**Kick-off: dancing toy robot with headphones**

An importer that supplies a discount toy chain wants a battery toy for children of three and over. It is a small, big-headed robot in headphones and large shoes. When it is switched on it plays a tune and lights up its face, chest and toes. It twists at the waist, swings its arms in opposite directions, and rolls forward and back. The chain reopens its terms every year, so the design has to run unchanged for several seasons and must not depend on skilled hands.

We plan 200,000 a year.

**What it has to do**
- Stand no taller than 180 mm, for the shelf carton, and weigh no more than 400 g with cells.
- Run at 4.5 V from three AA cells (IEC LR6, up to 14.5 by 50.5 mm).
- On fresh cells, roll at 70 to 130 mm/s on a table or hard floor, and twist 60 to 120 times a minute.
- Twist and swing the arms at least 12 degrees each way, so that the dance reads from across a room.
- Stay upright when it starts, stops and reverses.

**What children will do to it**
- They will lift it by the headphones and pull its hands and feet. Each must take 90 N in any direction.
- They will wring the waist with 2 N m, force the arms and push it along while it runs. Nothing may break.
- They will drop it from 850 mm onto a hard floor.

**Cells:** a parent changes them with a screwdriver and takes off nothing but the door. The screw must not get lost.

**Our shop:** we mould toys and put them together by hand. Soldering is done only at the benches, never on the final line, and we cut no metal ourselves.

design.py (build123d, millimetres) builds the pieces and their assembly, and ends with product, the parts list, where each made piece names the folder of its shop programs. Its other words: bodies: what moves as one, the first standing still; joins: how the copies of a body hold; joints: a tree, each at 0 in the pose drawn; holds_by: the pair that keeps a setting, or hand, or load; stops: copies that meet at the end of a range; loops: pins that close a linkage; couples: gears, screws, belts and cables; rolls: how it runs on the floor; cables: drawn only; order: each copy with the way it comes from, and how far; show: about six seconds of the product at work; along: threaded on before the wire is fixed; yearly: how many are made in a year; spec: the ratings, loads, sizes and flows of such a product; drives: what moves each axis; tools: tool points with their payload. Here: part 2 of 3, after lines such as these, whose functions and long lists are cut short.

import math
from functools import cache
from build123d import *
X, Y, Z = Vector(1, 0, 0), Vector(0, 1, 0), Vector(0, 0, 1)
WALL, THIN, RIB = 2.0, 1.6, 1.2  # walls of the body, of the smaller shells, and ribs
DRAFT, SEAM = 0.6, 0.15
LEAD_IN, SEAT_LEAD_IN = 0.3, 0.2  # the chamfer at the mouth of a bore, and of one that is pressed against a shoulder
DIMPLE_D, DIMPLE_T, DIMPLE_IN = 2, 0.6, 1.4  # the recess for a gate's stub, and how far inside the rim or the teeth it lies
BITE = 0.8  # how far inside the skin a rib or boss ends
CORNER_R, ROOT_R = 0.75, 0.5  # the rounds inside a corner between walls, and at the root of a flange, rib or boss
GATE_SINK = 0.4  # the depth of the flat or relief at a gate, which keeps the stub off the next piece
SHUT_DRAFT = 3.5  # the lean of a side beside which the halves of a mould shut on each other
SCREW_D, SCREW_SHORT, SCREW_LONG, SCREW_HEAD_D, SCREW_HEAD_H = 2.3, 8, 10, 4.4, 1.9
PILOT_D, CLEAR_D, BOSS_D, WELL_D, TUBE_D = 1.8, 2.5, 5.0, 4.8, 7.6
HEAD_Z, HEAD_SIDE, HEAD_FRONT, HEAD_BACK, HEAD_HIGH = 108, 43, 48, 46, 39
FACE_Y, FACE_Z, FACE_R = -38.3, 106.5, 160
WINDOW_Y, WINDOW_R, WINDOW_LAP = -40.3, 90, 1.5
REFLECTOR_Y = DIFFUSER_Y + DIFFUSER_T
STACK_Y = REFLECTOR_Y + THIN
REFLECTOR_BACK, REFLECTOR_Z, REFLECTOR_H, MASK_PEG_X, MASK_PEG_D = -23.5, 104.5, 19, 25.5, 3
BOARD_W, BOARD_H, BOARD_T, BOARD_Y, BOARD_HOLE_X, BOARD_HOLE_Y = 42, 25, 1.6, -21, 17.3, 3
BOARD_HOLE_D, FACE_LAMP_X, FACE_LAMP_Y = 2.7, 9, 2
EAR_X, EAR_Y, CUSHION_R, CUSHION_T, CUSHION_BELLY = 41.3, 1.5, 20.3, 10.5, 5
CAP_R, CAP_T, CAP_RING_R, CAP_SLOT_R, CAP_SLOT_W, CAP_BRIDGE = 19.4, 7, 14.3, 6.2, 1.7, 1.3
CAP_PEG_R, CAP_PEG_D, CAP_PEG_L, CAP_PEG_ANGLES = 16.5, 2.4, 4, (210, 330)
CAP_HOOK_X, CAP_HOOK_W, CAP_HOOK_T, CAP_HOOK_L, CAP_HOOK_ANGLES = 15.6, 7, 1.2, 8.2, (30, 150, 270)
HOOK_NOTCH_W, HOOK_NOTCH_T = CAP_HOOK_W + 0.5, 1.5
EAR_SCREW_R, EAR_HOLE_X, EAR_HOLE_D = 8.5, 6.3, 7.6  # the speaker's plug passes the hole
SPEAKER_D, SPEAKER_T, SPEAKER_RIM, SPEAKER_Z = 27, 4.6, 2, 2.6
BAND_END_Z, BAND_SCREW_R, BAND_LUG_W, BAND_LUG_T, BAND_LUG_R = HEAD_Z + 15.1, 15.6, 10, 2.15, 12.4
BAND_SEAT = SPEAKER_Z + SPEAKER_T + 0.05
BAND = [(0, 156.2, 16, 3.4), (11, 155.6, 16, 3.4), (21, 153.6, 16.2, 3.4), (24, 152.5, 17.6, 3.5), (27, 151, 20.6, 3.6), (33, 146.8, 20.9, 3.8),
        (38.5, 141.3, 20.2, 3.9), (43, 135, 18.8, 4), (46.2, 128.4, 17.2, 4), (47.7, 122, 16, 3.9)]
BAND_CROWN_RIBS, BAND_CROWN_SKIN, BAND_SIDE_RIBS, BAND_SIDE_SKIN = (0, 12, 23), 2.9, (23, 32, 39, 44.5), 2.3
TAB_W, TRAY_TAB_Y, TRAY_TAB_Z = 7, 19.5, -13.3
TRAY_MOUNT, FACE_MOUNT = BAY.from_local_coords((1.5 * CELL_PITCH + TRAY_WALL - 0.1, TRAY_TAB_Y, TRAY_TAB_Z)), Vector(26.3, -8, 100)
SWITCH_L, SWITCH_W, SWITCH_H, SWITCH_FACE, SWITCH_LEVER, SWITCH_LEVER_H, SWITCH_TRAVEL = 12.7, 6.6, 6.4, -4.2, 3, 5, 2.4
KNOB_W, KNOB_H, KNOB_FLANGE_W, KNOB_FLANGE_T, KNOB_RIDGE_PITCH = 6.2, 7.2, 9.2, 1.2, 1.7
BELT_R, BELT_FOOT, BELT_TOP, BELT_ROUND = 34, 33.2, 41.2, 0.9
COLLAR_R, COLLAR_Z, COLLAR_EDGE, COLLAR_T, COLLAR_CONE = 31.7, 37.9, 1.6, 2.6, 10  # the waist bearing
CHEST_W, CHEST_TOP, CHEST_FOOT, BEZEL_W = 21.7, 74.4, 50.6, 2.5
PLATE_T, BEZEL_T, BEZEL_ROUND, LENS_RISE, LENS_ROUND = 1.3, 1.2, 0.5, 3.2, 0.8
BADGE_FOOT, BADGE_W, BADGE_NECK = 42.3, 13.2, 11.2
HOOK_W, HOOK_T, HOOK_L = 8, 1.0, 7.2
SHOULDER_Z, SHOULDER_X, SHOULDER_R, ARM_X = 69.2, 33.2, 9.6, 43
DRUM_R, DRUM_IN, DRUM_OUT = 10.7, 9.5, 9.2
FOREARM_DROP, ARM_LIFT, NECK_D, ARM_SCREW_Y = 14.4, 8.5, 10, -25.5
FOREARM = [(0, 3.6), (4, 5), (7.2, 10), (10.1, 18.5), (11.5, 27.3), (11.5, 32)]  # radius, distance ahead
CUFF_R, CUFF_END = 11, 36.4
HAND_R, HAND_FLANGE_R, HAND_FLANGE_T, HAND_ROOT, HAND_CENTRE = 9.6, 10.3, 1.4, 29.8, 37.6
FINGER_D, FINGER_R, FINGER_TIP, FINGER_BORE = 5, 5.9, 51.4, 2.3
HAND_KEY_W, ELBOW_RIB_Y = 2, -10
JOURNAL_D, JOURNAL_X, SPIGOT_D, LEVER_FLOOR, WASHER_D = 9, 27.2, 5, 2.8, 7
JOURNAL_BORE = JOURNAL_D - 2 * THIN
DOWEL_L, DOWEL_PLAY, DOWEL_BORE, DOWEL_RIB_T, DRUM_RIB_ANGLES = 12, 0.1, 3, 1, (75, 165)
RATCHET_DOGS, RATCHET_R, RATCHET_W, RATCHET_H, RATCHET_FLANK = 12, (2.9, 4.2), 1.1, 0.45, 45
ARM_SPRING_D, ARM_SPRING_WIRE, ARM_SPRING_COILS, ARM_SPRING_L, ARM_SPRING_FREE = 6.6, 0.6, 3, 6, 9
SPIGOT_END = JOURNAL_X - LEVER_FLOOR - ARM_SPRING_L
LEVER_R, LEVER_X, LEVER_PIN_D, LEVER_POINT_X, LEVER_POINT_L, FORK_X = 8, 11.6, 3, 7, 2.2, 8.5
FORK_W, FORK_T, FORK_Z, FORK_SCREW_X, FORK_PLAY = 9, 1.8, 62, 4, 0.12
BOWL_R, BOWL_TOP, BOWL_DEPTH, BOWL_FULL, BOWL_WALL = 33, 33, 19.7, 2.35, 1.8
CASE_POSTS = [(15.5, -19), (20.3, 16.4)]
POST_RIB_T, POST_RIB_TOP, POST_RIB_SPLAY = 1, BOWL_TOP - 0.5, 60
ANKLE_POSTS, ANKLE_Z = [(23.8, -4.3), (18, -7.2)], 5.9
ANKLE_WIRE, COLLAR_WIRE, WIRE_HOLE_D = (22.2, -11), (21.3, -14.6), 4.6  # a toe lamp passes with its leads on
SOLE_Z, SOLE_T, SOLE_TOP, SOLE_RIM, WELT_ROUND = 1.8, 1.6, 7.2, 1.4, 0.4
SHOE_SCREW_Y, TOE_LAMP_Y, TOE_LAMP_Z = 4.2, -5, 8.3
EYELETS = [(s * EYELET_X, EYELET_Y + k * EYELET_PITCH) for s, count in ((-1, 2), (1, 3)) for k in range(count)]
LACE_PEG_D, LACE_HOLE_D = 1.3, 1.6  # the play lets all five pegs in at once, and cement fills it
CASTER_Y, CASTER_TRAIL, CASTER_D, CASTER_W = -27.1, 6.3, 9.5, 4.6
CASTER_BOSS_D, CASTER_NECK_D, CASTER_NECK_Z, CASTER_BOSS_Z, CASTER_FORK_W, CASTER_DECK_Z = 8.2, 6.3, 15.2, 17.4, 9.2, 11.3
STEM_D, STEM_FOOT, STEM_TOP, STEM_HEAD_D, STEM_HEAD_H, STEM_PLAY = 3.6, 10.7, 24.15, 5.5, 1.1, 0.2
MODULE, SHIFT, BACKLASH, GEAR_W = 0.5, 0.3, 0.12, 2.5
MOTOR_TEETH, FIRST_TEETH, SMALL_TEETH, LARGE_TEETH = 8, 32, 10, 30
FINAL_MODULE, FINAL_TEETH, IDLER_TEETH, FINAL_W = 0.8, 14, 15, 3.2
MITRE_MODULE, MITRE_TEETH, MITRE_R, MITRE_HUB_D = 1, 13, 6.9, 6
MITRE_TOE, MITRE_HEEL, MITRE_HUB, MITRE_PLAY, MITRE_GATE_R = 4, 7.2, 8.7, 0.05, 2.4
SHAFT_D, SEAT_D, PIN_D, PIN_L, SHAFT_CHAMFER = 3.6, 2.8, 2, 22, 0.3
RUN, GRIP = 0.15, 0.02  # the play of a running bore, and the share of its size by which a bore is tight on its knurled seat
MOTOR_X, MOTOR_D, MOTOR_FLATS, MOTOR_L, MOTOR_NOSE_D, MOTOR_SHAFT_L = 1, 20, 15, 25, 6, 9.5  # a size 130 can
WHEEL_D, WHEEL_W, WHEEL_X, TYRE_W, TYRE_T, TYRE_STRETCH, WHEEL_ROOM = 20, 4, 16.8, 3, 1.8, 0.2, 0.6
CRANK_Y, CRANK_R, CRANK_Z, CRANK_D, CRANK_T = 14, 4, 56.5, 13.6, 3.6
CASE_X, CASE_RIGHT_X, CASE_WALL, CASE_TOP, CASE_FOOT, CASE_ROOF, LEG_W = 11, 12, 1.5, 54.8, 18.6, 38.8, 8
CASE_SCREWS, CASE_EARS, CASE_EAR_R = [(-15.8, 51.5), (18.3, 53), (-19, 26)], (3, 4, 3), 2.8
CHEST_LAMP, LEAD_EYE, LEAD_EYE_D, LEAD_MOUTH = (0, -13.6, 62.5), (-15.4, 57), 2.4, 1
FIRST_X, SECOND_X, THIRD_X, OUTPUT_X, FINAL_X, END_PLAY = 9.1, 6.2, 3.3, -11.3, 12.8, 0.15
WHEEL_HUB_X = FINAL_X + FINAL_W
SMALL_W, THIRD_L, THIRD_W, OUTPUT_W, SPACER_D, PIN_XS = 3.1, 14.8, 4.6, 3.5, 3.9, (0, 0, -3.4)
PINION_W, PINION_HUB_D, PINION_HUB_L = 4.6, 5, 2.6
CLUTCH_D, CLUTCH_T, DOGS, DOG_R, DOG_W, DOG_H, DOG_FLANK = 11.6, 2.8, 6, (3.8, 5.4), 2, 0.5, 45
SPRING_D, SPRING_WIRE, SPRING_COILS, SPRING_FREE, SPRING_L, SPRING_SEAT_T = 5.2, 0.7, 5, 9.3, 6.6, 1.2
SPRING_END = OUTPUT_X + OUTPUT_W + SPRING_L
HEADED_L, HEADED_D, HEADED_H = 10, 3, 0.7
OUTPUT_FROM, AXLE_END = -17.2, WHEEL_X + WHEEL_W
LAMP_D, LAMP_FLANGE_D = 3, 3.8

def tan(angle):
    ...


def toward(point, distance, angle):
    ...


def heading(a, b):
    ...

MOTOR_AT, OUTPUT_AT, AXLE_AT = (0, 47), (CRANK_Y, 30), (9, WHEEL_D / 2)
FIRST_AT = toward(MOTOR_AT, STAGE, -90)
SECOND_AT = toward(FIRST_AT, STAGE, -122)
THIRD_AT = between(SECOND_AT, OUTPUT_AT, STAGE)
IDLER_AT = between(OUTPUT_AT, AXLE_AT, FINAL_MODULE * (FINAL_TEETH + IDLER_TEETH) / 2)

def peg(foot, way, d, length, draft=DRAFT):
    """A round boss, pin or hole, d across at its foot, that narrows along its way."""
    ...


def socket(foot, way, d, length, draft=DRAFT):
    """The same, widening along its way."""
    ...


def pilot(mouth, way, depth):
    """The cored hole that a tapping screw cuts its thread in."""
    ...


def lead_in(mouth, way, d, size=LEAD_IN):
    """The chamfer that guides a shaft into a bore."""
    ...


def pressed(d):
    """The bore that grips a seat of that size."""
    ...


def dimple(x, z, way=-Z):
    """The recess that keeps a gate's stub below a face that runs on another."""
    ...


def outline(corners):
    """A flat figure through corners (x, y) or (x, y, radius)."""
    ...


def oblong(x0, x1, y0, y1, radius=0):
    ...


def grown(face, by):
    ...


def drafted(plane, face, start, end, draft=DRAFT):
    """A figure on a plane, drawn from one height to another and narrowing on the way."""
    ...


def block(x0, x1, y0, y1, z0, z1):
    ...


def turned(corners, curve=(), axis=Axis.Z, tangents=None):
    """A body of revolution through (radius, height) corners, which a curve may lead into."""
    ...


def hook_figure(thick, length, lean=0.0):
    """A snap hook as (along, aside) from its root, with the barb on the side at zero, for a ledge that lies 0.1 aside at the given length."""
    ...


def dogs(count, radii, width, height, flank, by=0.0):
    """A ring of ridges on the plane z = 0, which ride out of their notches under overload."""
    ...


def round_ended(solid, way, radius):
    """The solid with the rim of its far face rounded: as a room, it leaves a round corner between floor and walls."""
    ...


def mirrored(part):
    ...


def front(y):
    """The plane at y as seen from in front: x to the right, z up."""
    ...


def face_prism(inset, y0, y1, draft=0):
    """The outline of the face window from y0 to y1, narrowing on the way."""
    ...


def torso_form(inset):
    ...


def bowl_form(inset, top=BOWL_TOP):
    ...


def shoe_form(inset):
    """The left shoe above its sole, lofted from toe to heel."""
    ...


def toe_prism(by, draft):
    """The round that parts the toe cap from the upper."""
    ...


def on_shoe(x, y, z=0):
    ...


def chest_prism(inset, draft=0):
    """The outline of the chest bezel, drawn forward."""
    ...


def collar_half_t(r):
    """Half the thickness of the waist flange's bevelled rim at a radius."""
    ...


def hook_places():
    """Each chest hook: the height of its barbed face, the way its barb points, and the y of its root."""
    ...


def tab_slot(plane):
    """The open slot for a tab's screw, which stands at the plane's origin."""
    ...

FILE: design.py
def reflector_cup(inset):
    sections = [front(y) * oblong(-w + inset, w - inset, REFLECTOR_Z - h + inset, REFLECTOR_Z + h - inset, r - inset).outer_wire()
                for y, w, h, r in ((REFLECTOR_Y, 23, 19, 12), (REFLECTOR_BACK - inset, BOARD_W / 2 + 0.5, REFLECTOR_H / 2, 5))]
    return Solid.make_loft(sections, ruled=True)


def make_reflector():
    """The white cup behind the face, which carries the board."""
    x, y, z = FACE_MOUNT
    lean = (y - STACK_Y) * tan(DRAFT)
    with BuildPart() as cup:
        add([face_prism(-WINDOW_LAP, REFLECTOR_Y, STACK_Y), reflector_cup(0)])
        add(drafted(front(STACK_Y), oblong(x - THIN - lean, x + lean, z - TAB_W / 2 - lean, z + TAB_W / 2 + lean), 0, STACK_Y - y - TAB_W / 2))
        add([reflector_cup(THIN), tab_slot(Plane(FACE_MOUNT, x_dir=Y, z_dir=X))], mode=Mode.SUBTRACT)
        for s in (1, -1):
            foot = Vector(s * BOARD_HOLE_X, BOARD_Y, REFLECTOR_Z + BOARD_HOLE_Y)
            add([socket(foot, -Y, BOSS_D, BOARD_Y - REFLECTOR_BACK + 1), peg(foot + Y * (REFLECTOR_BACK - BOARD_Y - 1), -Y, BOSS_D - 0.3, 3.6)])
            add(peg(foot, -Y, PILOT_D, SCREW_LONG, 0), mode=Mode.SUBTRACT)
            add(peg((s * FACE_LAMP_X, BOARD_Y, REFLECTOR_Z + FACE_LAMP_Y), -Y, 2 * LAMP_D, 6, 0), mode=Mode.SUBTRACT)
            add(peg((s * MASK_PEG_X, REFLECTOR_Y, FACE_Z), Y, MASK_PEG_D + 0.1, WALL, 0), mode=Mode.SUBTRACT)
    return cup.part


def make_board():
    """The tune, light and motor board."""
    with BuildPart() as board:
        with BuildSketch():
            Rectangle(BOARD_W, BOARD_H)
            with Locations((-BOARD_HOLE_X, BOARD_HOLE_Y), (BOARD_HOLE_X, BOARD_HOLE_Y)):
                Circle(BOARD_HOLE_D / 2, mode=Mode.SUBTRACT)
        extrude(amount=BOARD_T)
    return board.part


def make_switch_knob():
    """It slips over the switch's lever, and its flange keeps it inside the head."""
    pocket = SWITCH_LEVER / 2 + 0.12
    with BuildPart() as knob:
        add(drafted(Plane.XY, oblong(-KNOB_W / 2, KNOB_W / 2, -KNOB_W / 2, KNOB_W / 2, 0.8), 0, KNOB_H))
        fillet(knob.edges().group_by(Axis.Z)[-1], 0.6)
        with Locations([(0, k * KNOB_RIDGE_PITCH, KNOB_H - 0.2) for k in (-1, 0, 1)]):  # ridges for the thumb
            Cylinder(0.6, KNOB_W - 2, rotation=(0, 90, 0))
        with BuildSketch():
            Rectangle(KNOB_FLANGE_W, KNOB_W)
        extrude(amount=KNOB_FLANGE_T)
        add(drafted(Plane.XY, oblong(-pocket, pocket, -pocket, pocket), 0, SWITCH_LEVER_H - 0.1), mode=Mode.SUBTRACT)
    return knob.part


# ---------------------------------------------------------------- chest


def hook_taper(root):
    """The width of a chest hook, narrowing from its root."""
    return drafted(front(root - 1), oblong(-HOOK_W / 2, HOOK_W / 2, BELT_TOP, HEAD_Z), 0, -2 * HOOK_L, SHUT_DRAFT)


def chest_hooks():
    """Two snap hooks with their barbs turned toward the lens. A thin driver lifts the upper one, through the opening under a side panel."""
    hooks = []
    for z, inward, root in hook_places():
        figure = outline([(root - 0.8 + along, z + inward * (aside + 0.05)) for along, aside in hook_figure(HOOK_T - 0.05, HOOK_L + 0.8, 0.1)])
        hooks.append(drafted(Plane.YZ, figure, -HOOK_W, HOOK_W, 0) & hook_taper(root))
    return hooks


def make_chest_plate():
    badge = outline([(-BADGE_W, BADGE_FOOT, 2), (BADGE_W, BADGE_FOOT, 2), (BADGE_NECK, CHEST_FOOT + 2), (-BADGE_NECK, CHEST_FOOT + 2)])
    with BuildPart() as plate:
        add([chest_prism(0), drafted(Plane.XZ, badge, 15, 40, 0)])
        add(torso_form(-PLATE_T), mode=Mode.INTERSECT)
        add([torso_form(-0.05), chest_prism(BEZEL_W - 0.7)], mode=Mode.SUBTRACT)
        add(chest_hooks())
    return plate.part


def make_chest_bezel():
    with BuildPart() as bezel:
        add(chest_prism(0))
        add(torso_form(-PLATE_T - BEZEL_T), mode=Mode.INTERSECT)
        fillet(bezel.faces().sort_by(Axis.Y)[0].edges(), BEZEL_ROUND)
        add([torso_form(-PLATE_T - 0.02), chest_prism(BEZEL_W)], mode=Mode.SUBTRACT)
    return bezel.part


def make_chest_lens():
    with BuildPart() as lens:
        add(chest_prism(BEZEL_W, 1) & torso_form(-LENS_RISE))
        fillet(lens.faces().sort_by(Axis.Y)[0].edges(), LENS_ROUND)
        add(chest_prism(BEZEL_W - 0.6) & torso_form(0.05 - PLATE_T))
        add([torso_form(-0.1), chest_prism(BEZEL_W + RIB, 1) & torso_form(RIB - LENS_RISE)], mode=Mode.SUBTRACT)
        split(bisect_by=Plane.YZ.offset(CHEST_W - BEZEL_W + 0.6 - GATE_SINK), keep=Keep.BOTTOM)  # the flange's flat at the gate
    return lens.part


# ---------------------------------------------------------------- headphones


def cushion_form(inset):
    r = CUSHION_R - inset
    return turned([(0, CUSHION_T + inset), (0, inset)],
                  [(r - 3.2 + inset, inset), (r - 0.9, 1.6 + inset / 1.6), (r, CUSHION_BELLY), (r - 0.2, 8), (r - 0.8, CUSHION_T + inset)])


def cushion_room():
    r = CUSHION_R - 2.3
    return turned([(0, THIN), (r - 0.2, THIN, 2), (r, CUSHION_T + 1), (0, CUSHION_T + 1)])


def band_notch():
    return drafted(Plane.XY, oblong(-BAND[-1][2] / 2 - 1.2, BAND[-1][2] / 2 + 1.2, BAND_END_Z - HEAD_Z - 0.1, CUSHION_R + 2), CUSHION_T + 1,
                   CUSHION_BELLY - 0.6)


def hook_pockets():
    """The pockets in a cushion's floor that the barbs of the cap's hooks spring into. Each runs out in a notch, through which a blade frees its hook."""
    side = HOOK_NOTCH_W / 2
    pocket = block(SPEAKER_D / 2 - 2.1, CAP_HOOK_X + 0.8, -side, side, -1, CUSHION_T - CAP_HOOK_L) + block(CAP_HOOK_X, CUSHION_R, -side, side, -1, HOOK_NOTCH_T)
    return [Rot(0, 0, angle) * pocket for angle in CAP_HOOK_ANGLES]


def make_ear_cushion():
    seat, top, catch, side = SPEAKER_D / 2 + 0.15, SPEAKER_Z + SPEAKER_T, CUSHION_T - CAP_HOOK_L, HOOK_NOTCH_W / 2
    with BuildPart() as cushion:
        add(cushion_form(0))
        add([cushion_room(), band_notch()], mode=Mode.SUBTRACT)
        # the boss for the headband's screw, the speaker's seat, sockets for the cap's pegs and ledges for its hooks
        add([socket((0, BAND_SCREW_R, BAND_SEAT), -Z, BOSS_D, BAND_SEAT - 1), socket((0, 0, top), -Z, 2 * (seat + RIB), top - 1)])
        add([peg((0, 0, top + 1), -Z, 2 * seat + 0.06, SPEAKER_RIM + 1), peg((0, 0, top), -Z, 2 * seat - 2, top - THIN),
             pilot((0, BAND_SCREW_R, BAND_SEAT), -Z, SCREW_SHORT - BAND_LUG_T + 0.5)], mode=Mode.SUBTRACT)
        for x, y in (toward((0, 0), CAP_PEG_R, a) for a in CAP_PEG_ANGLES):
            add(socket((x, y, CUSHION_T), -Z, 2 * CAP_PEG_D, CUSHION_T - THIN + 0.2))
            add([peg((x, y, CUSHION_T), -Z, CAP_PEG_D + 0.15, CAP_PEG_L + 3), lead_in((x, y, CUSHION_T), -Z, CAP_PEG_D + 0.15)], mode=Mode.SUBTRACT)
        for turn in (Rot(0, 0, angle) for angle in CAP_HOOK_ANGLES):
            add(turn * drafted(Plane.XY, oblong(CAP_HOOK_X, CUSHION_R - 1.8, -side - 1.2, side + 1.2), 1, catch + THIN, 0))
            add(turn * drafted(Plane.XY, oblong(SPEAKER_D / 2 - 2.1, CAP_HOOK_X + 0.1, -side, side), catch, CUSHION_T, -DRAFT), mode=Mode.SUBTRACT)
        add(hook_pockets(), mode=Mode.SUBTRACT)
        with Locations(Plane.XY.offset(THIN)):
            with GridLocations(0, 2 * EAR_SCREW_R, 1, 2):
                Hole(CLEAR_D / 2, THIN)
            with Locations((EAR_HOLE_X, 0)):
                Hole(EAR_HOLE_D / 2, THIN)
    return cushion.part


def cap_form(inset):
    r, t = CAP_R - inset * 1.1, CAP_T - inset
    return turned([(0, 0)], [(r, 0), (r * 0.93, t * 0.36), (r * 0.74, t * 0.68), (r * 0.38, t * 0.93), (0, t)], tangents=[(-0.15, 1), (-1, 0)])


def make_ear_cap():
    figure = outline([(CAP_HOOK_X + aside, -along) for along, aside in hook_figure(CAP_HOOK_T, CAP_HOOK_L)])
    with BuildPart() as hook:
        add(drafted(Plane.XY, oblong(CAP_HOOK_X - CAP_HOOK_T, CAP_R, -CAP_HOOK_W / 2, CAP_HOOK_W / 2), 0, CAP_T, -DRAFT) & cap_form(BITE))
        add(drafted(Plane.XZ, figure, -CAP_HOOK_W, CAP_HOOK_W, 0) & drafted(Plane.XY, oblong(0, CAP_R, -CAP_HOOK_W / 2, CAP_HOOK_W / 2), 0, -CUSHION_T))
    with BuildPart() as cap:
        add(cap_form(0))
        add([cap_form(THIN), peg((0, BAND_SCREW_R, 0), Z, WELL_D, BAND_SEAT + BAND_LUG_T + SCREW_HEAD_H + 0.2 - CUSHION_T, 0)], mode=Mode.SUBTRACT)
        add([Rot(0, 0, angle) * hook.part for angle in CAP_HOOK_ANGLES])
        # the ring groove and the four sound slots
        add(turned([(CAP_RING_R - 0.3, 4.2), (CAP_RING_R + 0.3, 3.9), (CAP_RING_R + 0.4, CAP_T), (CAP_RING_R - 0.4, CAP_T)]), mode=Mode.SUBTRACT)
        with BuildSketch():
            Circle(CAP_SLOT_R + CAP_SLOT_W / 2)
            Circle(CAP_SLOT_R - CAP_SLOT_W / 2, mode=Mode.SUBTRACT)
            with PolarLocations(0, 2, 0, 180):
                Rectangle(CAP_R, CAP_BRIDGE, mode=Mode.SUBTRACT)
        extrude(amount=CAP_T, mode=Mode.SUBTRACT)
        # pegs that place the cap, and posts over the speaker's rim
        for angle in CAP_PEG_ANGLES:
            add(peg((*toward((0, 0), CAP_PEG_R, angle), 2.6), -Z, CAP_PEG_D, CAP_PEG_L + 2.6))
        for s in (1, -1):
            add(peg((s * (SPEAKER_D / 2 - 1.2), 0, 4.3), -Z, WALL, 4.3 + CUSHION_T - BAND_SEAT))
    return cap.part


def band_stations():
    """The band from ear to ear: the middle of its underside, the way out of it, width, thickness."""
    rows = [(-x, *rest) for x, *rest in BAND[:0:-1]] + BAND
    path = Edge.make_spline([(x, 0, z) for x, z, w, t in rows])
    return [(Vector(x, 0, z), path.tangent_at(path.param_at_point((x, 0, z))).cross(Y), w, t) for x, z, w, t in rows]


def band_form(inset, below):
    """The arch, crowned on top, and reaching so far below its underside."""
    sections = []
    for at, out, w, t in band_stations():
        side, t = Y * (w / 2 - inset), t - inset
        foot = [at + side * s * (1 + below / 40) - out * below for s in (1, -1)]
        crown = Edge.make_spline([foot[0], at + side * 0.93 + out * t * 0.45, at + side * 0.68 + out * t * 0.84, at + out * t,
                                  at - side * 0.68 + out * t * 0.84, at - side * 0.93 + out * t * 0.45, foot[1]], parameters=[0, 1, 2, 4, 6, 7, 8])
        sections.append(Wire([crown, Edge.make_line(foot[1], foot[0])]))
    creases = (0, 5, 7, 11, 13, 18)  # at both ends of each shoulder
    with BuildPart() as arch:
        add([Solid.make_loft(sections[a:b + 1]) for a, b in zip(creases, creases[1:])])
    return arch.part


def band_pockets(ribs, skin):
    """The hollows between the ribs of the band's underside. They are shallow under the crown, where a pull bends it most."""
    with BuildPart() as pockets:
        for x0, x1 in zip(ribs, ribs[1:]):
            for s in (1, -1):
                for y0, y1 in ((0.3, 13), (-13, -0.3)):
                    add(drafted(Plane.XY, oblong(*sorted((s * (x0 + 0.35), s * (x1 - 0.35))), y0, y1), BAND_END_Z + 2, BAND[0][1] + 4))
        add(band_form(skin, 0.5), mode=Mode.INTERSECT)
    return pockets.part


def band_screw_holes(s):
    """The hole and the spot face for the screw in one of the band's legs."""
    head = Vector(s * (EAR_X + BAND_SEAT + BAND_LUG_T), 0, HEAD_Z + BAND_SCREW_R)
    return [peg(head, -X * s, CLEAR_D, BAND_LUG_T, 0), socket(head, X * s, WELL_D, 30)]


def make_headband():
    seat, side = EAR_X + BAND_SEAT, BOSS_D / 2 + 0.25
    lug = outline([(-BAND_LUG_W / 2, BAND_END_Z), (-BAND_LUG_W / 2 + 1, HEAD_Z + BAND_LUG_R, 1.5), (BAND_LUG_W / 2 - 1, HEAD_Z + BAND_LUG_R, 1.5),
                   (BAND_LUG_W / 2, BAND_END_Z)])
    pocket = outline([(-side - 0.3, BAND_END_Z - 1), (-side, HEAD_Z + BAND_SCREW_R + side, 2.4), (side, HEAD_Z + BAND_SCREW_R + side, 2.4),
                      (side + 0.3, BAND_END_Z - 1)])
    with BuildPart() as band:
        add(band_form(0, 0))
        split(bisect_by=Plane.XY.offset(BAND_END_Z))
        add([band_pockets(BAND_CROWN_RIBS, BAND_CROWN_SKIN), band_pockets(BAND_SIDE_RIBS, BAND_SIDE_SKIN)], mode=Mode.SUBTRACT)
        # each leg slides down over a boss of its ear cushion, and is screwed to it through a lug
        for s in (1, -1):
            add(drafted(Plane.YZ, lug, s * seat, s * (seat + BAND_LUG_T), 0))
            add([drafted(Plane.YZ, pocket, s * EAR_X, s * seat, 0), *band_screw_holes(s)], mode=Mode.SUBTRACT)
    return band.part


# ---------------------------------------------------------------- arms

FOREARM_AXIS = Axis((0, 0, -FOREARM_DROP), -Y)


@cache
def arm_form(inset):
    """Shoulder drum, elbow and forearm of the left arm, so far inside their skin."""
    r, shoulder = DRUM_R - inset, FOREARM[-1]
    curve = [(max(a - inset * (1 + 1.5 / b), 0), b + inset * max(1 - (b - FOREARM[0][1]) / 4, 0)) for a, b in (FOREARM[:-1] if inset else FOREARM)]
    cuff = [(0, curve[-1][1])] if inset else [(CUFF_R + 0.1, shoulder[1] + 0.3), (CUFF_R, CUFF_END - 0.8), (CUFF_R - 0.6, CUFF_END), (0, CUFF_END)]
    with BuildPart() as arm:
        add(turned([(0, inset - DRUM_IN), (r - 0.35, inset - DRUM_IN, 2.2 - inset), (r, 0), (r - 0.35, DRUM_OUT - inset, 4 - inset), (0, DRUM_OUT - inset)],
                   axis=Axis.X))
        add(turned(cuff, curve, FOREARM_AXIS, [(1, 0), (0.05 if inset else -0.04, 1)]))
        if not inset:
            add(peg((0, -4, -4.5), Vector(0, -5, -9).normalized(), NECK_D, 10, 0))
    return arm.part


def cuff_room():
    """The groove for the hand's flange, with a key at each side, and the cuff's bore."""
    groove, bore, end = HAND_FLANGE_R + 0.1, HAND_R + 0.1, HAND_ROOT + HAND_FLANGE_T
    room = turned([(0, HAND_ROOT - 3), (bore - 0.6, HAND_ROOT - 3), (bore - 0.6, HAND_ROOT - 0.2), (groove, HAND_ROOT - 0.05), (groove, end + 0.05),
                   (bore, end + 0.15), (bore, CUFF_END + 1), (0, CUFF_END + 1)], axis=FOREARM_AXIS)
    return room.cut(*(block(x, x + 2, -end - 1, 1 - HAND_ROOT, -FOREARM_DROP - HAND_KEY_W / 2, HAND_KEY_W / 2 - FOREARM_DROP)
                      for x in (bore + 0.1, -bore - 2.1)))


def ratchet_dogs(x, by):
    """The shoulder's ratchet, facing outward at x: it holds 28 mN m, and clicks on when a child forces the arm."""
    return [Plane.YZ.offset(x) * dog for dog in dogs(RATCHET_DOGS, RATCHET_R, RATCHET_W, RATCHET_H, RATCHET_FLANK, by)]

def arm_shell(inner):
    way, screw = -X if inner else X, Vector(0, ARM_SCREW_Y, -FOREARM_DROP)
    with BuildPart() as bosses:
        add(socket(screw, way, TUBE_D if inner else BOSS_D, 12))
        # a rib across the elbow backs the front of the neck, which a pull on the hand opens
        elbow = oblong(ELBOW_RIB_Y - RIB / 2, ELBOW_RIB_Y + RIB / 2, -2 * FOREARM_DROP, -DRUM_R / 2)
        add(drafted(Plane.YZ, elbow, way.X * DRUM_IN, 0))
        if inner:  # the journal runs on inside the drum, braced by four ribs
            add(socket((-WALL, 0, 0), -X, JOURNAL_D - 0.2, DRUM_IN))
            add([Rot(turn, 0, 0) * drafted(Plane.YZ, oblong(-DRUM_R, DRUM_R, -0.7, 0.7), -DRUM_IN, -WALL) for turn in DRUM_RIB_ANGLES])
        else:  # four ribs brace the dowel
            rib = oblong(-DRUM_R, DRUM_R, -DOWEL_RIB_T / 2, DOWEL_RIB_T / 2)
            add([Rot(turn, 0, 0) * drafted(Plane.YZ, rib, DRUM_OUT - BITE, WALL) for turn in DRUM_RIB_ANGLES])
        add(arm_form(BITE) + peg((0, 1 - FOREARM[-2][1], -FOREARM_DROP), -Y, 2 * HAND_FLANGE_R, HAND_ROOT, 0), mode=Mode.INTERSECT)
    with BuildPart() as shell:
        add(arm_form(0))
        add([arm_form(THIN), cuff_room()], mode=Mode.SUBTRACT)
        split(bisect_by=Plane.YZ, keep=Keep.BOTTOM if inner else Keep.TOP)
        add(bosses.part)
        if inner:
            # the roots of the elbow's rib and of the journal inside the drum are rounded
            roots = shell.edges(Select.NEW)
            fillet(roots.filter_by_position(Axis.Y, ELBOW_RIB_Y - RIB, ELBOW_RIB_Y + RIB)
                   + roots.filter_by(GeomType.CIRCLE).filter_by(lambda edge: abs(edge.radius - JOURNAL_D / 2) < 0.1), ROOT_R)
            add([socket(screw - X * WALL, -X, WELL_D - 0.2, 12), peg(screw, -X, CLEAR_D, WALL, 0)], mode=Mode.SUBTRACT)
            # the journal with the ratchet's notches, and the spigot that the lever slides on
            end = JOURNAL_X - ARM_X
            add(peg((1 - DRUM_IN, 0, 0), -X, JOURNAL_D + 0.05, 1 - DRUM_IN - end))
            on_drum = shell.edges(Select.LAST).filter_by(GeomType.CIRCLE).filter_by_position(Axis.X, -DRUM_IN - 0.01, 0.01 - DRUM_IN)
            fillet(on_drum.sort_by(SortBy.RADIUS)[0], ROOT_R)
            add([Rot(ARM_LIFT, 0, 0) * notch for notch in ratchet_dogs(end, 0.04)], mode=Mode.SUBTRACT)
            add(peg((end, 0, 0), -X, SPIGOT_D, JOURNAL_X - SPIGOT_END))
            add([round_ended(peg((-1, 0, 0), -X, JOURNAL_BORE, DRUM_IN + 2.6), -X, CORNER_R),
                 pilot((SPIGOT_END - ARM_X, 0, 0), X, SCREW_SHORT + 1.5)], mode=Mode.SUBTRACT)
        else:
            add(pilot(screw, X, 8.6), mode=Mode.SUBTRACT)
            # a hollow dowel reaches deep into the journal, so that both halves of the neck bear a sideways push on the hand
            tip, floor = Vector(-DOWEL_L, 0, 0), DRUM_OUT - THIN
            dowel = socket(tip, X, JOURNAL_BORE - DOWEL_PLAY - 2 * (DOWEL_L - 1) * tan(DRAFT), DOWEL_L + floor + BITE)
            add(dowel.chamfer(LEAD_IN, None, dowel.faces().sort_by(Axis.X)[0].edges()))
            add(peg(tip, X, DOWEL_BORE, DOWEL_L + floor), mode=Mode.SUBTRACT)
    return shell.part


def make_left_inner_arm():
    return arm_shell(True)


def make_left_outer_arm():
    return arm_shell(False)


def make_right_inner_arm():
    return mirrored(arm_shell(True))


def make_right_outer_arm():
    return mirrored(arm_shell(False))


def hand_form(inset):
    r, centre = HAND_R - inset, HAND_CENTRE - HAND_ROOT
    with BuildPart() as dome:
        with BuildSketch(Plane.XZ):
            with BuildLine():
                Polyline((0, centre + r - 0.2), (0, 0), (r, 0), (r - 0.2, centre))
                RadiusArc((r - 0.2, centre), (0, centre + r - 0.2), 0.2 - r)
            make_face()
        revolve()
    return dome.part


def make_hand():
    tip = FINGER_TIP - HAND_ROOT
    with BuildPart() as hand:
        add(hand_form(0))
        add(peg((0, 0, 0), Z, 2 * HAND_FLANGE_R, HAND_FLANGE_T, 2))
        split(bisect_by=front(HAND_FLANGE_R - GATE_SINK))  # the flange's flat at the gate
        with GridLocations(2 * HAND_R + 2.1, 0, 2, 1):
            Box(2, HAND_KEY_W + 0.1, 2 * HAND_FLANGE_T, mode=Mode.SUBTRACT)
        for x, y in (toward((0, 0), FINGER_R, 45 + 90 * k) for k in range(4)):
            add(socket((x, y, tip), -Z, FINGER_D - 0.15, 12, 1))
            add(peg((x, y, tip), -Z, FINGER_BORE, 5.6), mode=Mode.SUBTRACT)
        fillet(hand.edges().group_by(Axis.Z)[-1], 0.4)
        add(hand_form(THIN), mode=Mode.SUBTRACT)
    return hand.part


def lever_holes():
    """The bore that slides on the spigot, and the well for the spring and its screw."""
    floor = JOURNAL_X - LEVER_FLOOR
    return [peg((floor, 0, 0), X, SPIGOT_D + 0.2, LEVER_FLOOR, 0), socket((floor, 0, 0), -X, WASHER_D + 0.1, 2 * floor)]


def make_arm_lever():
    """It keeps the arm in the torso and turns it through the ratchet; its pin lies in the fork."""
    floor = JOURNAL_X - LEVER_FLOOR
    with BuildPart() as lever:
        add([peg((floor, 0, 0), -X, WASHER_D + 2.9, floor - LEVER_X), peg((JOURNAL_X, 0, 0), -X, JOURNAL_D + 2.6, LEVER_FLOOR, 0)])
        with BuildSketch(Plane.YZ.offset(LEVER_X)):
            with Locations((0, LEVER_R / 2 + 1)):
                SlotCenterToCenter(LEVER_R - 2, LEVER_PIN_D + 2, 90)
        extrude(amount=WALL)
        # the pin's point finds the fork's slot with the arm 10 degrees off its place
        add([peg((LEVER_X, 0, LEVER_R), -X, LEVER_PIN_D, LEVER_X - LEVER_POINT_X, 0), peg((LEVER_POINT_X, 0, LEVER_R), -X, LEVER_PIN_D, LEVER_POINT_L, 22)])
        add(lever_holes(), mode=Mode.SUBTRACT)
        add(lead_in((JOURNAL_X, 0, 0), -X, SPIGOT_D), mode=Mode.SUBTRACT)
        add(ratchet_dogs(JOURNAL_X, 0))
    return lever.part


def coil(d, wire, length):
    with BuildPart() as spring:
        Cylinder(d / 2, length, align=(Align.CENTER, Align.CENTER, Align.MIN))
        Hole(d / 2 - wire, 2 * length)
    return spring.part


def make_arm_spring():
    """It presses the lever's dogs into the journal's notches with 5 N."""
    return coil(ARM_SPRING_D, ARM_SPRING_WIRE, ARM_SPRING_L)


def make_arm_fork():
    """It stands on the gear case and holds both levers' pins while the torso twists."""
    top, slot = SHOULDER_Z + LEVER_R + 2.6 - FORK_Z, LEVER_PIN_D / 2 + FORK_PLAY
    with BuildPart() as fork:
        with BuildSketch():
            Rectangle(2 * FORK_X, FORK_W)
            with GridLocations(2 * FORK_SCREW_X, 0, 2, 1):
                Circle(CLEAR_D / 2, mode=Mode.SUBTRACT)
        extrude(amount=WALL)
        for x in (-FORK_X, FORK_X):
            add(drafted(Plane.XY, oblong(x - FORK_T / 2 - 0.15, x + FORK_T / 2 + 0.15, -FORK_W / 2, FORK_W / 2), 0, top))
            flare = slot + 2 * tan(20)
            waisted = outline([(x - 2, -flare), (x, -slot), (x + 2, -flare), (x + 2, flare), (x, slot), (x - 2, flare)])
            add(drafted(Plane.XY, waisted, top + 1, top - 5.4, 0), mode=Mode.SUBTRACT)
    return fork.part


# ---------------------------------------------------------------- gear train


def root_r(teeth, shift=0, module=MODULE):
    return module * (teeth / 2 + shift - 1.25)


def gate_r(teeth, shift=0, module=MODULE):
    return root_r(teeth, shift, module) - DIMPLE_IN


def flank(teeth, shift, module):
    """One side of an involute tooth: (radius, angle from the tooth's middle) at root, base, middle and tip."""
    pitch, pressure = module * teeth / 2, math.radians(20)
    base, root, tip = pitch * math.cos(pressure), root_r(teeth, shift, module), pitch + module * (shift + (0.85 if shift > 0 else 0.95))
    involute = lambda a: math.tan(a) - a
    half = module * (math.pi / 2 + 2 * shift * math.tan(pressure) - BACKLASH) / (2 * pitch) + involute(pressure)
    start = max(base, root + 0.1)
    return [(r, math.degrees(half - involute(math.acos(base / max(r, start))))) for r in (root, start, (start + tip) / 2, tip)]


def toothed(teeth, side):
    """A ring of teeth with that flank, the first one on +x."""
    edges = []
    for k in range(teeth):
        up, down, following = ([toward((0, 0), r, 360 * j / teeth + s * a) for r, a in side] for j, s in ((k, -1), (k, 1), (k + 1, -1)))
        edges += [Edge.make_line(*up[:2]), Edge.make_three_point_arc(*up[1:]), Edge.make_line(up[3], down[3]),
                  Edge.make_three_point_arc(*down[:0:-1]), Edge.make_line(down[1], down[0]), Edge.make_line(down[0], following[0])]
    return Wire(edges)


def spur(teeth, shift, z0, z1, module=MODULE):
    return Solid.extrude(Pos(0, 0, z0) * Face(toothed(teeth, flank(teeth, shift, module))), Z * (z1 - z0))


def plain_gear(teeth, shift, module, width, bore):
    with BuildPart() as gear:
        add(spur(teeth, shift, 0, width, module))
        Hole(bore / 2)
        add([lead_in((0, 0, 0), Z, bore, SEAT_LEAD_IN), dimple(gate_r(teeth, shift, module), width)], mode=Mode.SUBTRACT)
    return gear.part


def compound_gear(teeth, pinion_w, length):
    """A wheel with a pinion under it; the wheel's outer face is at z = 0."""
    with BuildPart() as gear:
        add([spur(teeth, -SHIFT, -GEAR_W, 0), spur(SMALL_TEETH, SHIFT, -length, pinion_w - length)])
        if length > GEAR_W + pinion_w:
            add(peg((0, 0, -GEAR_W), -Z, MODULE * SMALL_TEETH + 1.5, length - GEAR_W - pinion_w))
        Hole((PIN_D + RUN) / 2)
        add([lead_in((0, 0, -length), Z, PIN_D + RUN), lead_in((0, 0, 0), -Z, PIN_D + RUN), dimple(gate_r(teeth, -SHIFT), 0)], mode=Mode.SUBTRACT)
    return gear.part


def make_motor_pinion():
    """Only its thick hub grips, stretched by 2 %; the thin ring under the teeth slips over the shaft. It is pressed flush with the shaft's end."""
    with BuildPart() as pinion:
        add([spur(MOTOR_TEETH, SHIFT, 0, PINION_W), peg((0, 0, 0), -Z, PINION_HUB_D, PINION_HUB_L, 0)])
        Hole(pressed(PIN_D) / 2)
        add([peg((0, 0, 0), Z, PIN_D + 0.02, PINION_W, 0), lead_in((0, 0, -PINION_HUB_L), Z, pressed(PIN_D))], mode=Mode.SUBTRACT)
    return pinion.part


def make_first_gear():
    return compound_gear(FIRST_TEETH, SMALL_W, GEAR_W + SMALL_W)


def make_second_gear():
    return compound_gear(LARGE_TEETH, SMALL_W, GEAR_W + SMALL_W)


def make_third_gear():
    return compound_gear(LARGE_TEETH, THIRD_W, THIRD_L)


def clutch_dogs(by):
    """The slip clutch, greased nylon on acetal. With the spring's 14.7 N its dogs ride out at 0.1 N m: 0.083 at a friction of 0.1, 0.126 at 0.3."""
    return dogs(DOGS, DOG_R, DOG_W, DOG_H, DOG_FLANK, by)


def make_output_wheel():
    with BuildPart() as wheel:
        add(plain_gear(LARGE_TEETH, -SHIFT, MODULE, OUTPUT_W, SHAFT_D + RUN))
        add([*clutch_dogs(0.04), lead_in((0, 0, OUTPUT_W), -Z, SHAFT_D + RUN, SEAT_LEAD_IN)], mode=Mode.SUBTRACT)
    return wheel.part


def make_clutch_disc():
    with BuildPart() as disc:
        Cylinder(CLUTCH_D / 2, CLUTCH_T, align=(Align.CENTER, Align.CENTER, Align.MAX))
        add(clutch_dogs(0))
        Hole(pressed(SEAT_D) / 2)
        add([lead_in((0, 0, 0), -Z, pressed(SEAT_D), SEAT_LEAD_IN), dimple(CLUTCH_D / 2 - DIMPLE_IN, -CLUTCH_T, Z)], mode=Mode.SUBTRACT)
    return disc.part


def make_mitre_gear():
    """Straight bevel teeth at 45 degrees; the cone's apex is the origin. With all its play taken up, the pair keeps a contact ratio of 1.2."""
    pitch, lean, bore = MITRE_MODULE * MITRE_TEETH / 2, math.sqrt(0.5), pressed(SEAT_D)
    side = [(r * lean / (pitch - (r - pitch / lean) * lean), a / lean) for r, a in flank(MITRE_TEETH / lean, 0, MITRE_MODULE)]
    with BuildPart() as gear:
        add(Solid.make_loft([Pos(0, 0, z) * toothed(MITRE_TEETH, [(r * z, a) for r, a in side]) for z in (MITRE_TOE, MITRE_HEEL)], ruled=True))
        add(peg((0, 0, 0), Z, 2 * MITRE_R, MITRE_HUB, 0), mode=Mode.INTERSECT)
        add(peg((0, 0, MITRE_HEEL), Z, MITRE_HUB_D, MITRE_HUB - MITRE_HEEL, 0))
        Hole(bore / 2, 2 * MITRE_HUB)
        add([lead_in((0, 0, MITRE_TOE), Z, bore, SEAT_LEAD_IN), lead_in((0, 0, MITRE_HUB), -Z, bore, SEAT_LEAD_IN)], mode=Mode.SUBTRACT)
    return gear.part


def make_drive_pinion():
    return plain_gear(FINAL_TEETH, 0, FINAL_MODULE, FINAL_W, pressed(PIN_D))


def make_idler():
    return plain_gear(IDLER_TEETH, 0, FINAL_MODULE, FINAL_W, PIN_D + RUN)


def make_axle_gear():
    return plain_gear(FINAL_TEETH, 0, FINAL_MODULE, FINAL_W, pressed(SEAT_D))


def make_crank():
    """An eccentric, close above the shaft's bearing, between the shelves of the two body halves."""
    with BuildPart() as crank:
        with BuildSketch():
            with Locations((CRANK_R, 0)):
                Circle(CRANK_D / 2)
            Circle(pressed(SEAT_D) / 2, mode=Mode.SUBTRACT)
        extrude(amount=CRANK_T)
        with BuildSketch(Plane.XY.offset(CRANK_T)) as pocket:
            with Locations((CRANK_R, 0)):
                Circle(CRANK_D / 2 - WALL)
            Circle(SEAT_D / 2 + THIN, mode=Mode.SUBTRACT)
            fillet([corner for corner in pocket.vertices() if abs(corner.Y) > 1], 0.6)
        extrude(amount=-WALL, mode=Mode.SUBTRACT)
        add([lead_in((0, 0, 0), Z, pressed(SEAT_D), SEAT_LEAD_IN), dimple(CRANK_R + CRANK_D / 2 - DIMPLE_IN, 0, Z)], mode=Mode.SUBTRACT)
    return crank.part


def stepped(start, *steps):
    """The profile of a shaft that is chamfered at both ends. Each step is a diameter and the height where it ends."""
    (first, _), (last, end), c = steps[0], steps[-1], SHAFT_CHAMFER
    corners = [(d / 2, z) for (d, z1), z0 in zip(steps, (start, *(z for d, z in steps))) for z in (z0, z1)]
    return [(0, start), (first / 2 - c, start), (first / 2, start + c), *corners[1:-1], (last / 2, end - c), (last / 2 - c, end), (0, end)]


def shaft(start, *steps):
    with BuildPart() as steel:
        add(turned(stepped(start, *steps)))
    return steel.part


def output_shaft_steps():
    """Right journal and clutch disc; output wheel and spring; the spring's collar; mitre gear and left journal; drive pinion."""
    return [(SEAT_D, OUTPUT_X), (SHAFT_D, SPRING_END), (SPRING_D, SPRING_END + SPRING_SEAT_T), (SHAFT_D, MITRE_TOE), (SEAT_D, FINAL_X),
            (PIN_D, FINAL_X + FINAL_W)]


def make_output_shaft():
    return shaft(OUTPUT_FROM, *output_shaft_steps())


def crank_shaft_steps():
    """Mitre gear, journal and crank, from the apex of the mitre pair. It bears a twist of 2 N m on the waist."""
    crank = CRANK_Z - OUTPUT_AT[1]
    return [(SEAT_D, MITRE_HUB), (SHAFT_D, crank), (SEAT_D, crank + CRANK_T)]


def make_crank_shaft():
    return shaft(MITRE_TOE, *crank_shaft_steps())


def axle_steps():
    """Right wheel; both journals; gear and left wheel."""
    return [(SEAT_D, -WHEEL_HUB_X), (SHAFT_D, FINAL_X), (SEAT_D, AXLE_END)]


def make_axle():
    return shaft(-AXLE_END, *axle_steps())


def headed(d, foot, neck, head_d, head_h):
    """The profile of a pin with a chamfered tip and a round-edged head."""
    return [(0, foot), (d / 2 - SHAFT_CHAMFER, foot), (d / 2, foot + SHAFT_CHAMFER), (d / 2, neck), (head_d / 2, neck), (head_d / 2, neck + head_h, 0.4),
            (0, neck + head_h)]


def make_headed_pin():
    with BuildPart() as pin:
        add(turned(headed(PIN_D, -HEADED_L, 0, HEADED_D, HEADED_H)))
    return pin.part


def make_clutch_spring():
    return coil(SPRING_D, SPRING_WIRE, SPRING_L)


def case_outline():
    """The inside of the gear case, round the motor, the train and the mitre pair."""
    motor = MOTOR_D / 2 + 0.45
    return outline([(-motor, CASE_TOP, 3), (-14.4, 30, 20), (-14.4, CASE_FOOT, 8.5), (22.8, CASE_FOOT, 11.8), (22.8, CASE_ROOF, 5), (motor, CASE_ROOF, 2),
                    (motor, CASE_TOP, 3)])


def motor_section(by):
    with BuildSketch() as section:
        Circle(MOTOR_D / 2 + by)
        Rectangle(2 * MOTOR_D, MOTOR_FLATS + 2 * by, mode=Mode.INTERSECT)
    return section.face()


def motor_collar():
    """It holds the motor by its nose, round the pinion, and is open toward the first gear."""
    with BuildSketch() as ring:
        Circle(MOTOR_NOSE_D / 2 + THIN)
        Circle(MOTOR_NOSE_D / 2 - 0.03, mode=Mode.SUBTRACT)
        add(oblong(-MOTOR_D, MOTOR_D, -MOTOR_D, -1.4), mode=Mode.SUBTRACT)
    return drafted(Plane.YZ, Pos(*MOTOR_AT) * ring.face(), CASE_X + 0.5, MOTOR_X + 0.1)


def crank_bores():
    """The crank shaft's two bearings, in the roof and in the rear ear."""
    return [peg((0, CRANK_Y, z), Z, SHAFT_D + RUN, length, 0) for z, length in ((CASE_ROOF - 0.5, 4), (CASE_SCREWS[1][1] - 4.6, 8.5))]


def collar_top(x):
    return COLLAR_Z + COLLAR_T / 2 - abs(x) * tan(DRAFT)


def leg_plan(bottom, top):
    """The plan of a leg's pad, which widens toward the seam."""
    y, outer = AXLE_AT[0], CASE_X + CASE_WALL
    wide = LEG_W / 2 + outer * tan(SHUT_DRAFT)
    return drafted(Plane.XY, outline([(0, y - wide), (outer, y - LEG_W / 2), (outer, y + LEG_W / 2), (0, y + wide)]), bottom, top, 0)


def case_leg(end):
    """The leg that bears the axle, with a pad along the case that gives it draft, and a sleeve that reaches to the hub beside it."""
    foot, (y, z), inner, outer = CASE_FOOT - CASE_WALL, AXLE_AT, CASE_X - 1, CASE_X + CASE_WALL
    pad = drafted(Plane.YZ, oblong(y - LEG_W, y + LEG_W, foot - 0.3, foot + CASE_WALL + ROOT_R), outer, 0) & leg_plan(z, CASE_ROOF)
    shank = outline([(y - LEG_W / 2, foot), (y - 3.6, z - 3.6, 3), (y + 3.6, z - 3.6, 3), (y + LEG_W / 2, foot)])
    leg = pad.fuse(drafted(Plane.YZ, shank, inner, outer, 0), peg((outer, y, z), X, SHAFT_D + 2 * RIB + 0.4, end - outer))
    return leg.cut(peg((inner, y, z), X, SHAFT_D + RUN, end, 0), lead_in((inner, y, z), X, SHAFT_D + RUN), lead_in((end, y, z), -X, SHAFT_D + RUN))


def clutch_bulge(wall):
    """The right half's room for the clutch disc, with so much wall round it."""
    bulge = peg((CASE_X, *OUTPUT_AT), X, CLUTCH_D + 1 + 2 * wall, CLUTCH_T + 3 * END_PLAY + wall - OUTPUT_X - CASE_X, 1)
    return bulge if wall else round_ended(bulge, X, CORNER_R)


def lead_slot():
    """The eye in the front ear, open so that leads are laid into it."""
    y, z = LEAD_EYE
    return [peg((0, y, z), X, LEAD_EYE_D, CASE_EARS[0], 0), block(0, CASE_EARS[0], y - 4, y, z - LEAD_MOUTH / 2, z + LEAD_MOUTH / 2)]


def lamp_seat():
    """The chest lamp's seat between the case halves."""
    return turned([(0, -5), (LAMP_D / 2 + 0.15, -5), (LAMP_D / 2 + 0.15, -0.1), (LAMP_FLANGE_D / 2 + 0.1, -0.05), (LAMP_FLANGE_D / 2 + 0.1, 1.05),
                   (LAMP_D / 2 + 0.05, 1.1), (LAMP_D / 2 + 0.05, 6), (0, 6)], axis=Axis(CHEST_LAMP, -Y))


def case_upright_holes():
    return [*(peg((x, y, COLLAR_Z - 3), Z, CLEAR_D, 6, 0) for x, y in CASE_POSTS), peg((*COLLAR_WIRE, COLLAR_Z - 3), Z, WIRE_HOLE_D, 6, 0),
            peg((FORK_SCREW_X, 0, FORK_Z), -Z, PILOT_D, SCREW_SHORT - WALL + 0.5, 0)]


def case_half(left):
    """A half of the gear case with its half of the waist flange, drawn on the left."""
    depth, top, pins = CASE_X if left else CASE_RIGHT_X, CASE_TOP + CASE_WALL, (FIRST_AT, SECOND_AT, THIRD_AT)
    outside, pin_ends = depth + CASE_WALL, [PIN_L / 2 + 0.2 + (x if left else -x) for x in PIN_XS]
    boss = lambda at, x, d=BOSS_D - 0.4: socket((x, *at), X, d, depth + 0.5 - x, 1)
    with BuildPart() as flange:
        add(turned([(0, COLLAR_Z - collar_half_t(0)), (COLLAR_R, COLLAR_Z - COLLAR_EDGE / 2, ROOT_R), (COLLAR_R, COLLAR_Z + COLLAR_EDGE / 2, ROOT_R),
                    (0, COLLAR_Z + collar_half_t(0))]))
        # the rim has a flat in front, where the gate is
        add(drafted(Plane.YZ, oblong(GATE_SINK - COLLAR_R, BELT_R, COLLAR_Z - COLLAR_T / 2, COLLAR_Z + COLLAR_T / 2), 0, BELT_R), mode=Mode.INTERSECT)
    with BuildPart() as case:
        add(round_ended(drafted(Plane.YZ, grown(case_outline(), CASE_WALL), 0, outside, 1), X, CASE_WALL))
        add(flange.part)
        fillet([edge for edge in case.edges(Select.NEW) if edge.center().X > 0.1], ROOT_R)
        add(case_leg(FINAL_X - 0.1 if left else WHEEL_HUB_X - END_PLAY))
        # ears for the three screws; the front one holds the chest lamp and anchors four leads, the rear one bears the crank shaft
        (y0, z0), (y1, z1), (y2, z2), r = *CASE_SCREWS, CASE_EAR_R
        ears = [oblong(y0 - r, -10.6, z0 - r, CHEST_LAMP[2] + 3.4, 1.5), oblong(10.6, y1 + r, z1 - 4.5, top, 1.5), oblong(y2 - r, -14, z2 - r, z2 + r, 1.5)]
        add([drafted(Plane.YZ, ear, 0, thick) for ear, thick in zip(ears, CASE_EARS)])
        add(drafted(Plane.YZ, oblong(CRANK_Y - 3, CRANK_Y + 3.5, CASE_ROOF + 0.5, CASE_ROOF + 3.4), 0, SHAFT_D))
        add(drafted(Plane.YZ, oblong(-BOSS_D / 2, BOSS_D / 2, CASE_TOP + 0.5, FORK_Z), 0, FORK_SCREW_X + BOSS_D / 2))
        if not left:
            add([drafted(Plane.YZ, Pos(*MOTOR_AT) * motor_section(CASE_WALL + 0.3), depth, MOTOR_L - MOTOR_X + CASE_WALL), clutch_bulge(CASE_WALL)])
        add(round_ended(drafted(Plane.YZ, case_outline(), 0, depth, 1), X, CORNER_R), mode=Mode.SUBTRACT)
        if left:
            idler_tip = WHEEL_HUB_X + END_PLAY - HEADED_L
            add([boss(FIRST_AT, FIRST_X + END_PLAY), boss(SECOND_AT, FIRST_X + END_PLAY), boss(THIRD_AT, SECOND_X + 0.4), motor_collar(),
                 boss(OUTPUT_AT, MITRE_HUB + MITRE_PLAY, MITRE_HUB_D), boss(IDLER_AT, idler_tip - RIB),
                 peg((outside, *IDLER_AT), X, BOSS_D, FINAL_X - outside - 0.1, 0)])
            # thrust posts for the second and third gears, which reach past the wheel before each
            add([boss(toward(SECOND_AT, 2.6, heading(FIRST_AT, SECOND_AT)), SECOND_X + END_PLAY, 2.4),
                 peg((THIRD_X + END_PLAY, *THIRD_AT), X, SPACER_D, SECOND_X + 0.5 - THIRD_X - END_PLAY, 0)])
            add([peg((outside, *OUTPUT_AT), -X, SEAT_D + RUN, 5, 0), lead_in((MITRE_HUB + MITRE_PLAY, *OUTPUT_AT), X, SEAT_D + RUN),
                 peg((FINAL_X, *IDLER_AT), -X, pressed(PIN_D), FINAL_X - idler_tip, 0), lead_in((FINAL_X - 0.1, *IDLER_AT), -X, PIN_D, SEAT_LEAD_IN),
                 peg((outside, *THIRD_AT), -X, CLEAR_D, outside - pin_ends[2] - RIB)], mode=Mode.SUBTRACT)
            add([peg((0, *at), X, CLEAR_D, thick, 0) for at, thick in zip(CASE_SCREWS, CASE_EARS)], mode=Mode.SUBTRACT)
        else:
            bearing = CLUTCH_T + END_PLAY - OUTPUT_X
            add([boss(at, length + END_PLAY - x) for at, x, length in zip(pins, (FIRST_X, SECOND_X, THIRD_X), (GEAR_W + SMALL_W, GEAR_W + SMALL_W, THIRD_L))])
            add([peg((outside, *THIRD_AT), X, BOSS_D, pin_ends[2] + RIB - outside), *(peg((1, *at), X, BOSS_D, 6.5) for at in CASE_SCREWS)])
            add(clutch_bulge(0), mode=Mode.SUBTRACT)
            # the output shaft's bearing is open, so that an anvil backs the shaft while the drive pinion goes on
            add(peg((bearing, *OUTPUT_AT), X, SEAT_D + 2 * CASE_WALL, -0.2 - OUTPUT_FROM - bearing, 0))
            add([peg((bearing, *OUTPUT_AT), X, SEAT_D + RUN, 5, 0), lead_in((bearing, *OUTPUT_AT), X, SEAT_D + RUN, SEAT_LEAD_IN)], mode=Mode.SUBTRACT)
            # the motor's pocket, with a window that passes the plug on its leads
            add([drafted(Plane.YZ, Pos(*MOTOR_AT) * motor_section(0.33), -MOTOR_X, MOTOR_L - MOTOR_X + 0.05),
                 peg((depth, *MOTOR_AT), X, MOTOR_D / 2 + 0.2, 20, 0), block(depth, BELT_R, -6, 6, MOTOR_AT[1] + 0.5, MOTOR_AT[1] + 5.8),
                 *(pilot((0, *at), X, 7.5) for at in CASE_SCREWS)], mode=Mode.SUBTRACT)
        add([socket((end, *at), -X, PIN_D, end + 5) for at, end in zip(pins, pin_ends)], mode=Mode.SUBTRACT)
        add([*crank_bores(), lamp_seat(), *lead_slot(), *case_upright_holes()], mode=Mode.SUBTRACT)
    return case.part


def make_left_gear_case():
    return case_half(True)


def make_right_gear_case():
    return mirrored(case_half(False))


def make_wheel():
    rim = WHEEL_D / 2 - TYRE_T
    with BuildPart() as wheel:
        add(turned([(0, WHEEL_HUB_X - WHEEL_X), (BOSS_D / 2 + 0.3, WHEEL_HUB_X - WHEEL_X), (BOSS_D / 2 + 0.3, 0), (rim + 0.9, 0),
                    (rim + 0.9, WHEEL_W - TYRE_W), (rim, WHEEL_W - TYRE_W), (rim, WHEEL_W - 0.3),
                    (rim - 0.3, WHEEL_W), (rim - 1.4, WHEEL_W), (rim - 1.5, THIN), (BOSS_D / 2 + 0.4, THIN), (BOSS_D / 2 + 0.3, WHEEL_W), (0, WHEEL_W)]))
        Hole(pressed(SEAT_D) / 2, 2 * WHEEL_W)
        add(lead_in((0, 0, WHEEL_HUB_X - WHEEL_X), Z, pressed(SEAT_D), SEAT_LEAD_IN), mode=Mode.SUBTRACT)
    return wheel.part


def make_tyre():
    bore = WHEEL_D / 2 - TYRE_T - TYRE_STRETCH
    with BuildPart() as tyre:
        add(turned([(bore, 0), (WHEEL_D / 2, 0, 0.6), (WHEEL_D / 2, TYRE_W, 0.6), (bore, TYRE_W)]))
    return tyre.part


# ---------------------------------------------------------------- pelvis, shoes and caster


def both_sides(points):
    return [(s * x, y) for x, y in points for s in (1, -1)]


def wheel_arch():
    """The left wheel slides in under it."""
    return peg((WHEEL_X - 1, *AXLE_AT), X, WHEEL_D + 0.8, WHEEL_X, 0)


def wheel_ways():
    """Openings in the pelvis, inside the heels, for the case's legs and the idler, and arches that the wheels slide in under."""
    with BuildPart() as ways:
        add(drafted(Plane.XY, oblong(CASE_X - 2.5, WHEEL_X - 0.1, IDLER_AT[0] - 7.8, AXLE_AT[0] + 6.4, 1), 10, 26, 0))
        add(wheel_arch())
        mirror(about=Plane.YZ)
    return ways.part


def caster_well():
    return socket((0, CASTER_Y, STEM_TOP - END_PLAY), Z, STEM_HEAD_D + 0.4, 15)


def make_pelvis():
    rib = drafted(Plane.XY, oblong(PILOT_D, BOWL_R / 2, -POST_RIB_T / 2, POST_RIB_T / 2), POST_RIB_TOP, BOWL_TOP - BOWL_DEPTH, -DRAFT)
    with BuildPart() as posts:  # for the gear case, each tied to the bowl by two splayed ribs
        for x, y in both_sides(CASE_POSTS):
            add(socket((x, y, 2 * COLLAR_Z - collar_top(x)), -Z, BOSS_D, 22))
            add([Pos(x, y) * Rot(0, 0, heading((0, 0), (x, y)) + s * POST_RIB_SPLAY) * rib for s in (1, -1)])
        add(bowl_form(BITE, COLLAR_Z), mode=Mode.INTERSECT)
    with BuildPart() as pelvis:
        add(bowl_form(0))
        add([socket((0, CASTER_Y, CASTER_BOSS_Z), Z, CASTER_BOSS_D, 12), socket((0, CASTER_Y, CASTER_NECK_Z), Z, CASTER_NECK_D, 3, 1)])
        add([socket((x, y, ANKLE_Z), Z, BOSS_D, 17) for x, y in both_sides(ANKLE_POSTS)])
        add(bowl_form(BOWL_WALL, COLLAR_Z), mode=Mode.SUBTRACT)
        # the caster's bearing runs on up inside the bowl
        seat, bore = STEM_TOP - END_PLAY, STEM_D + STEM_PLAY
        add([posts.part, socket((0, CASTER_Y, seat), -Z, STEM_D + 2 * THIN, seat - CASTER_BOSS_Z - 1)])
        add([caster_well(), peg((0, CASTER_Y, seat), -Z, bore, seat - CASTER_NECK_Z, 0), lead_in((0, CASTER_Y, seat), -Z, bore)], mode=Mode.SUBTRACT)
        add([pilot((x, y, COLLAR_Z), -Z, 15) for x, y in both_sides(CASE_POSTS)], mode=Mode.SUBTRACT)
        add([pilot((x, y, ANKLE_Z), Z, 9.5) for x, y in both_sides(ANKLE_POSTS)], mode=Mode.SUBTRACT)
        add([wheel_ways(), *(peg((x, y, 10), Z, WIRE_HOLE_D, 20, 0) for x, y in both_sides([ANKLE_WIRE]))], mode=Mode.SUBTRACT)
    return pelvis.part


def lace_pegs(d):
    return [peg(on_shoe(x, y, 11.5), Z, d, 12, 0) for x, y in EYELETS]


def upper_ways():
    """A notch and a slot, hidden by the pelvis, that pass the axle and the wheel as the upper comes from below."""
    (y, z), r, reach = AXLE_AT, SHAFT_D / 2 + 0.4, WHEEL_D / 2 + WHEEL_ROOM
    notch = outline([(y - r - 0.3, BOWL_TOP), (y - r, z - r, 2), (y + r, z - r, 2), (y + r + 0.3, BOWL_TOP)])
    slot = oblong(WHEEL_X - WHEEL_ROOM, AXLE_END + WHEEL_ROOM, y - reach, y + reach, 0.6)
    return [drafted(Plane.YZ, notch, 0, CASE_X, 0), drafted(Plane.XY, slot, z, BOWL_TOP, -DRAFT)]


@cache
def make_left_shoe_upper():
    screw = on_shoe(0, SHOE_SCREW_Y, ANKLE_Z)
    with BuildPart() as upper:
        add(shoe_form(0))
        add(shoe_form(THIN), mode=Mode.SUBTRACT)
        add(socket(screw, Z, BOSS_D, 20) & shoe_form(BITE))
        split(bisect_by=Plane.XY.offset(SOLE_Z + SOLE_T))
        add([toe_prism(0.05, -DRAFT), bowl_form(-0.1), *upper_ways(), pilot(screw, Z, 14), *lace_pegs(LACE_HOLE_D)], mode=Mode.SUBTRACT)
    return upper.part
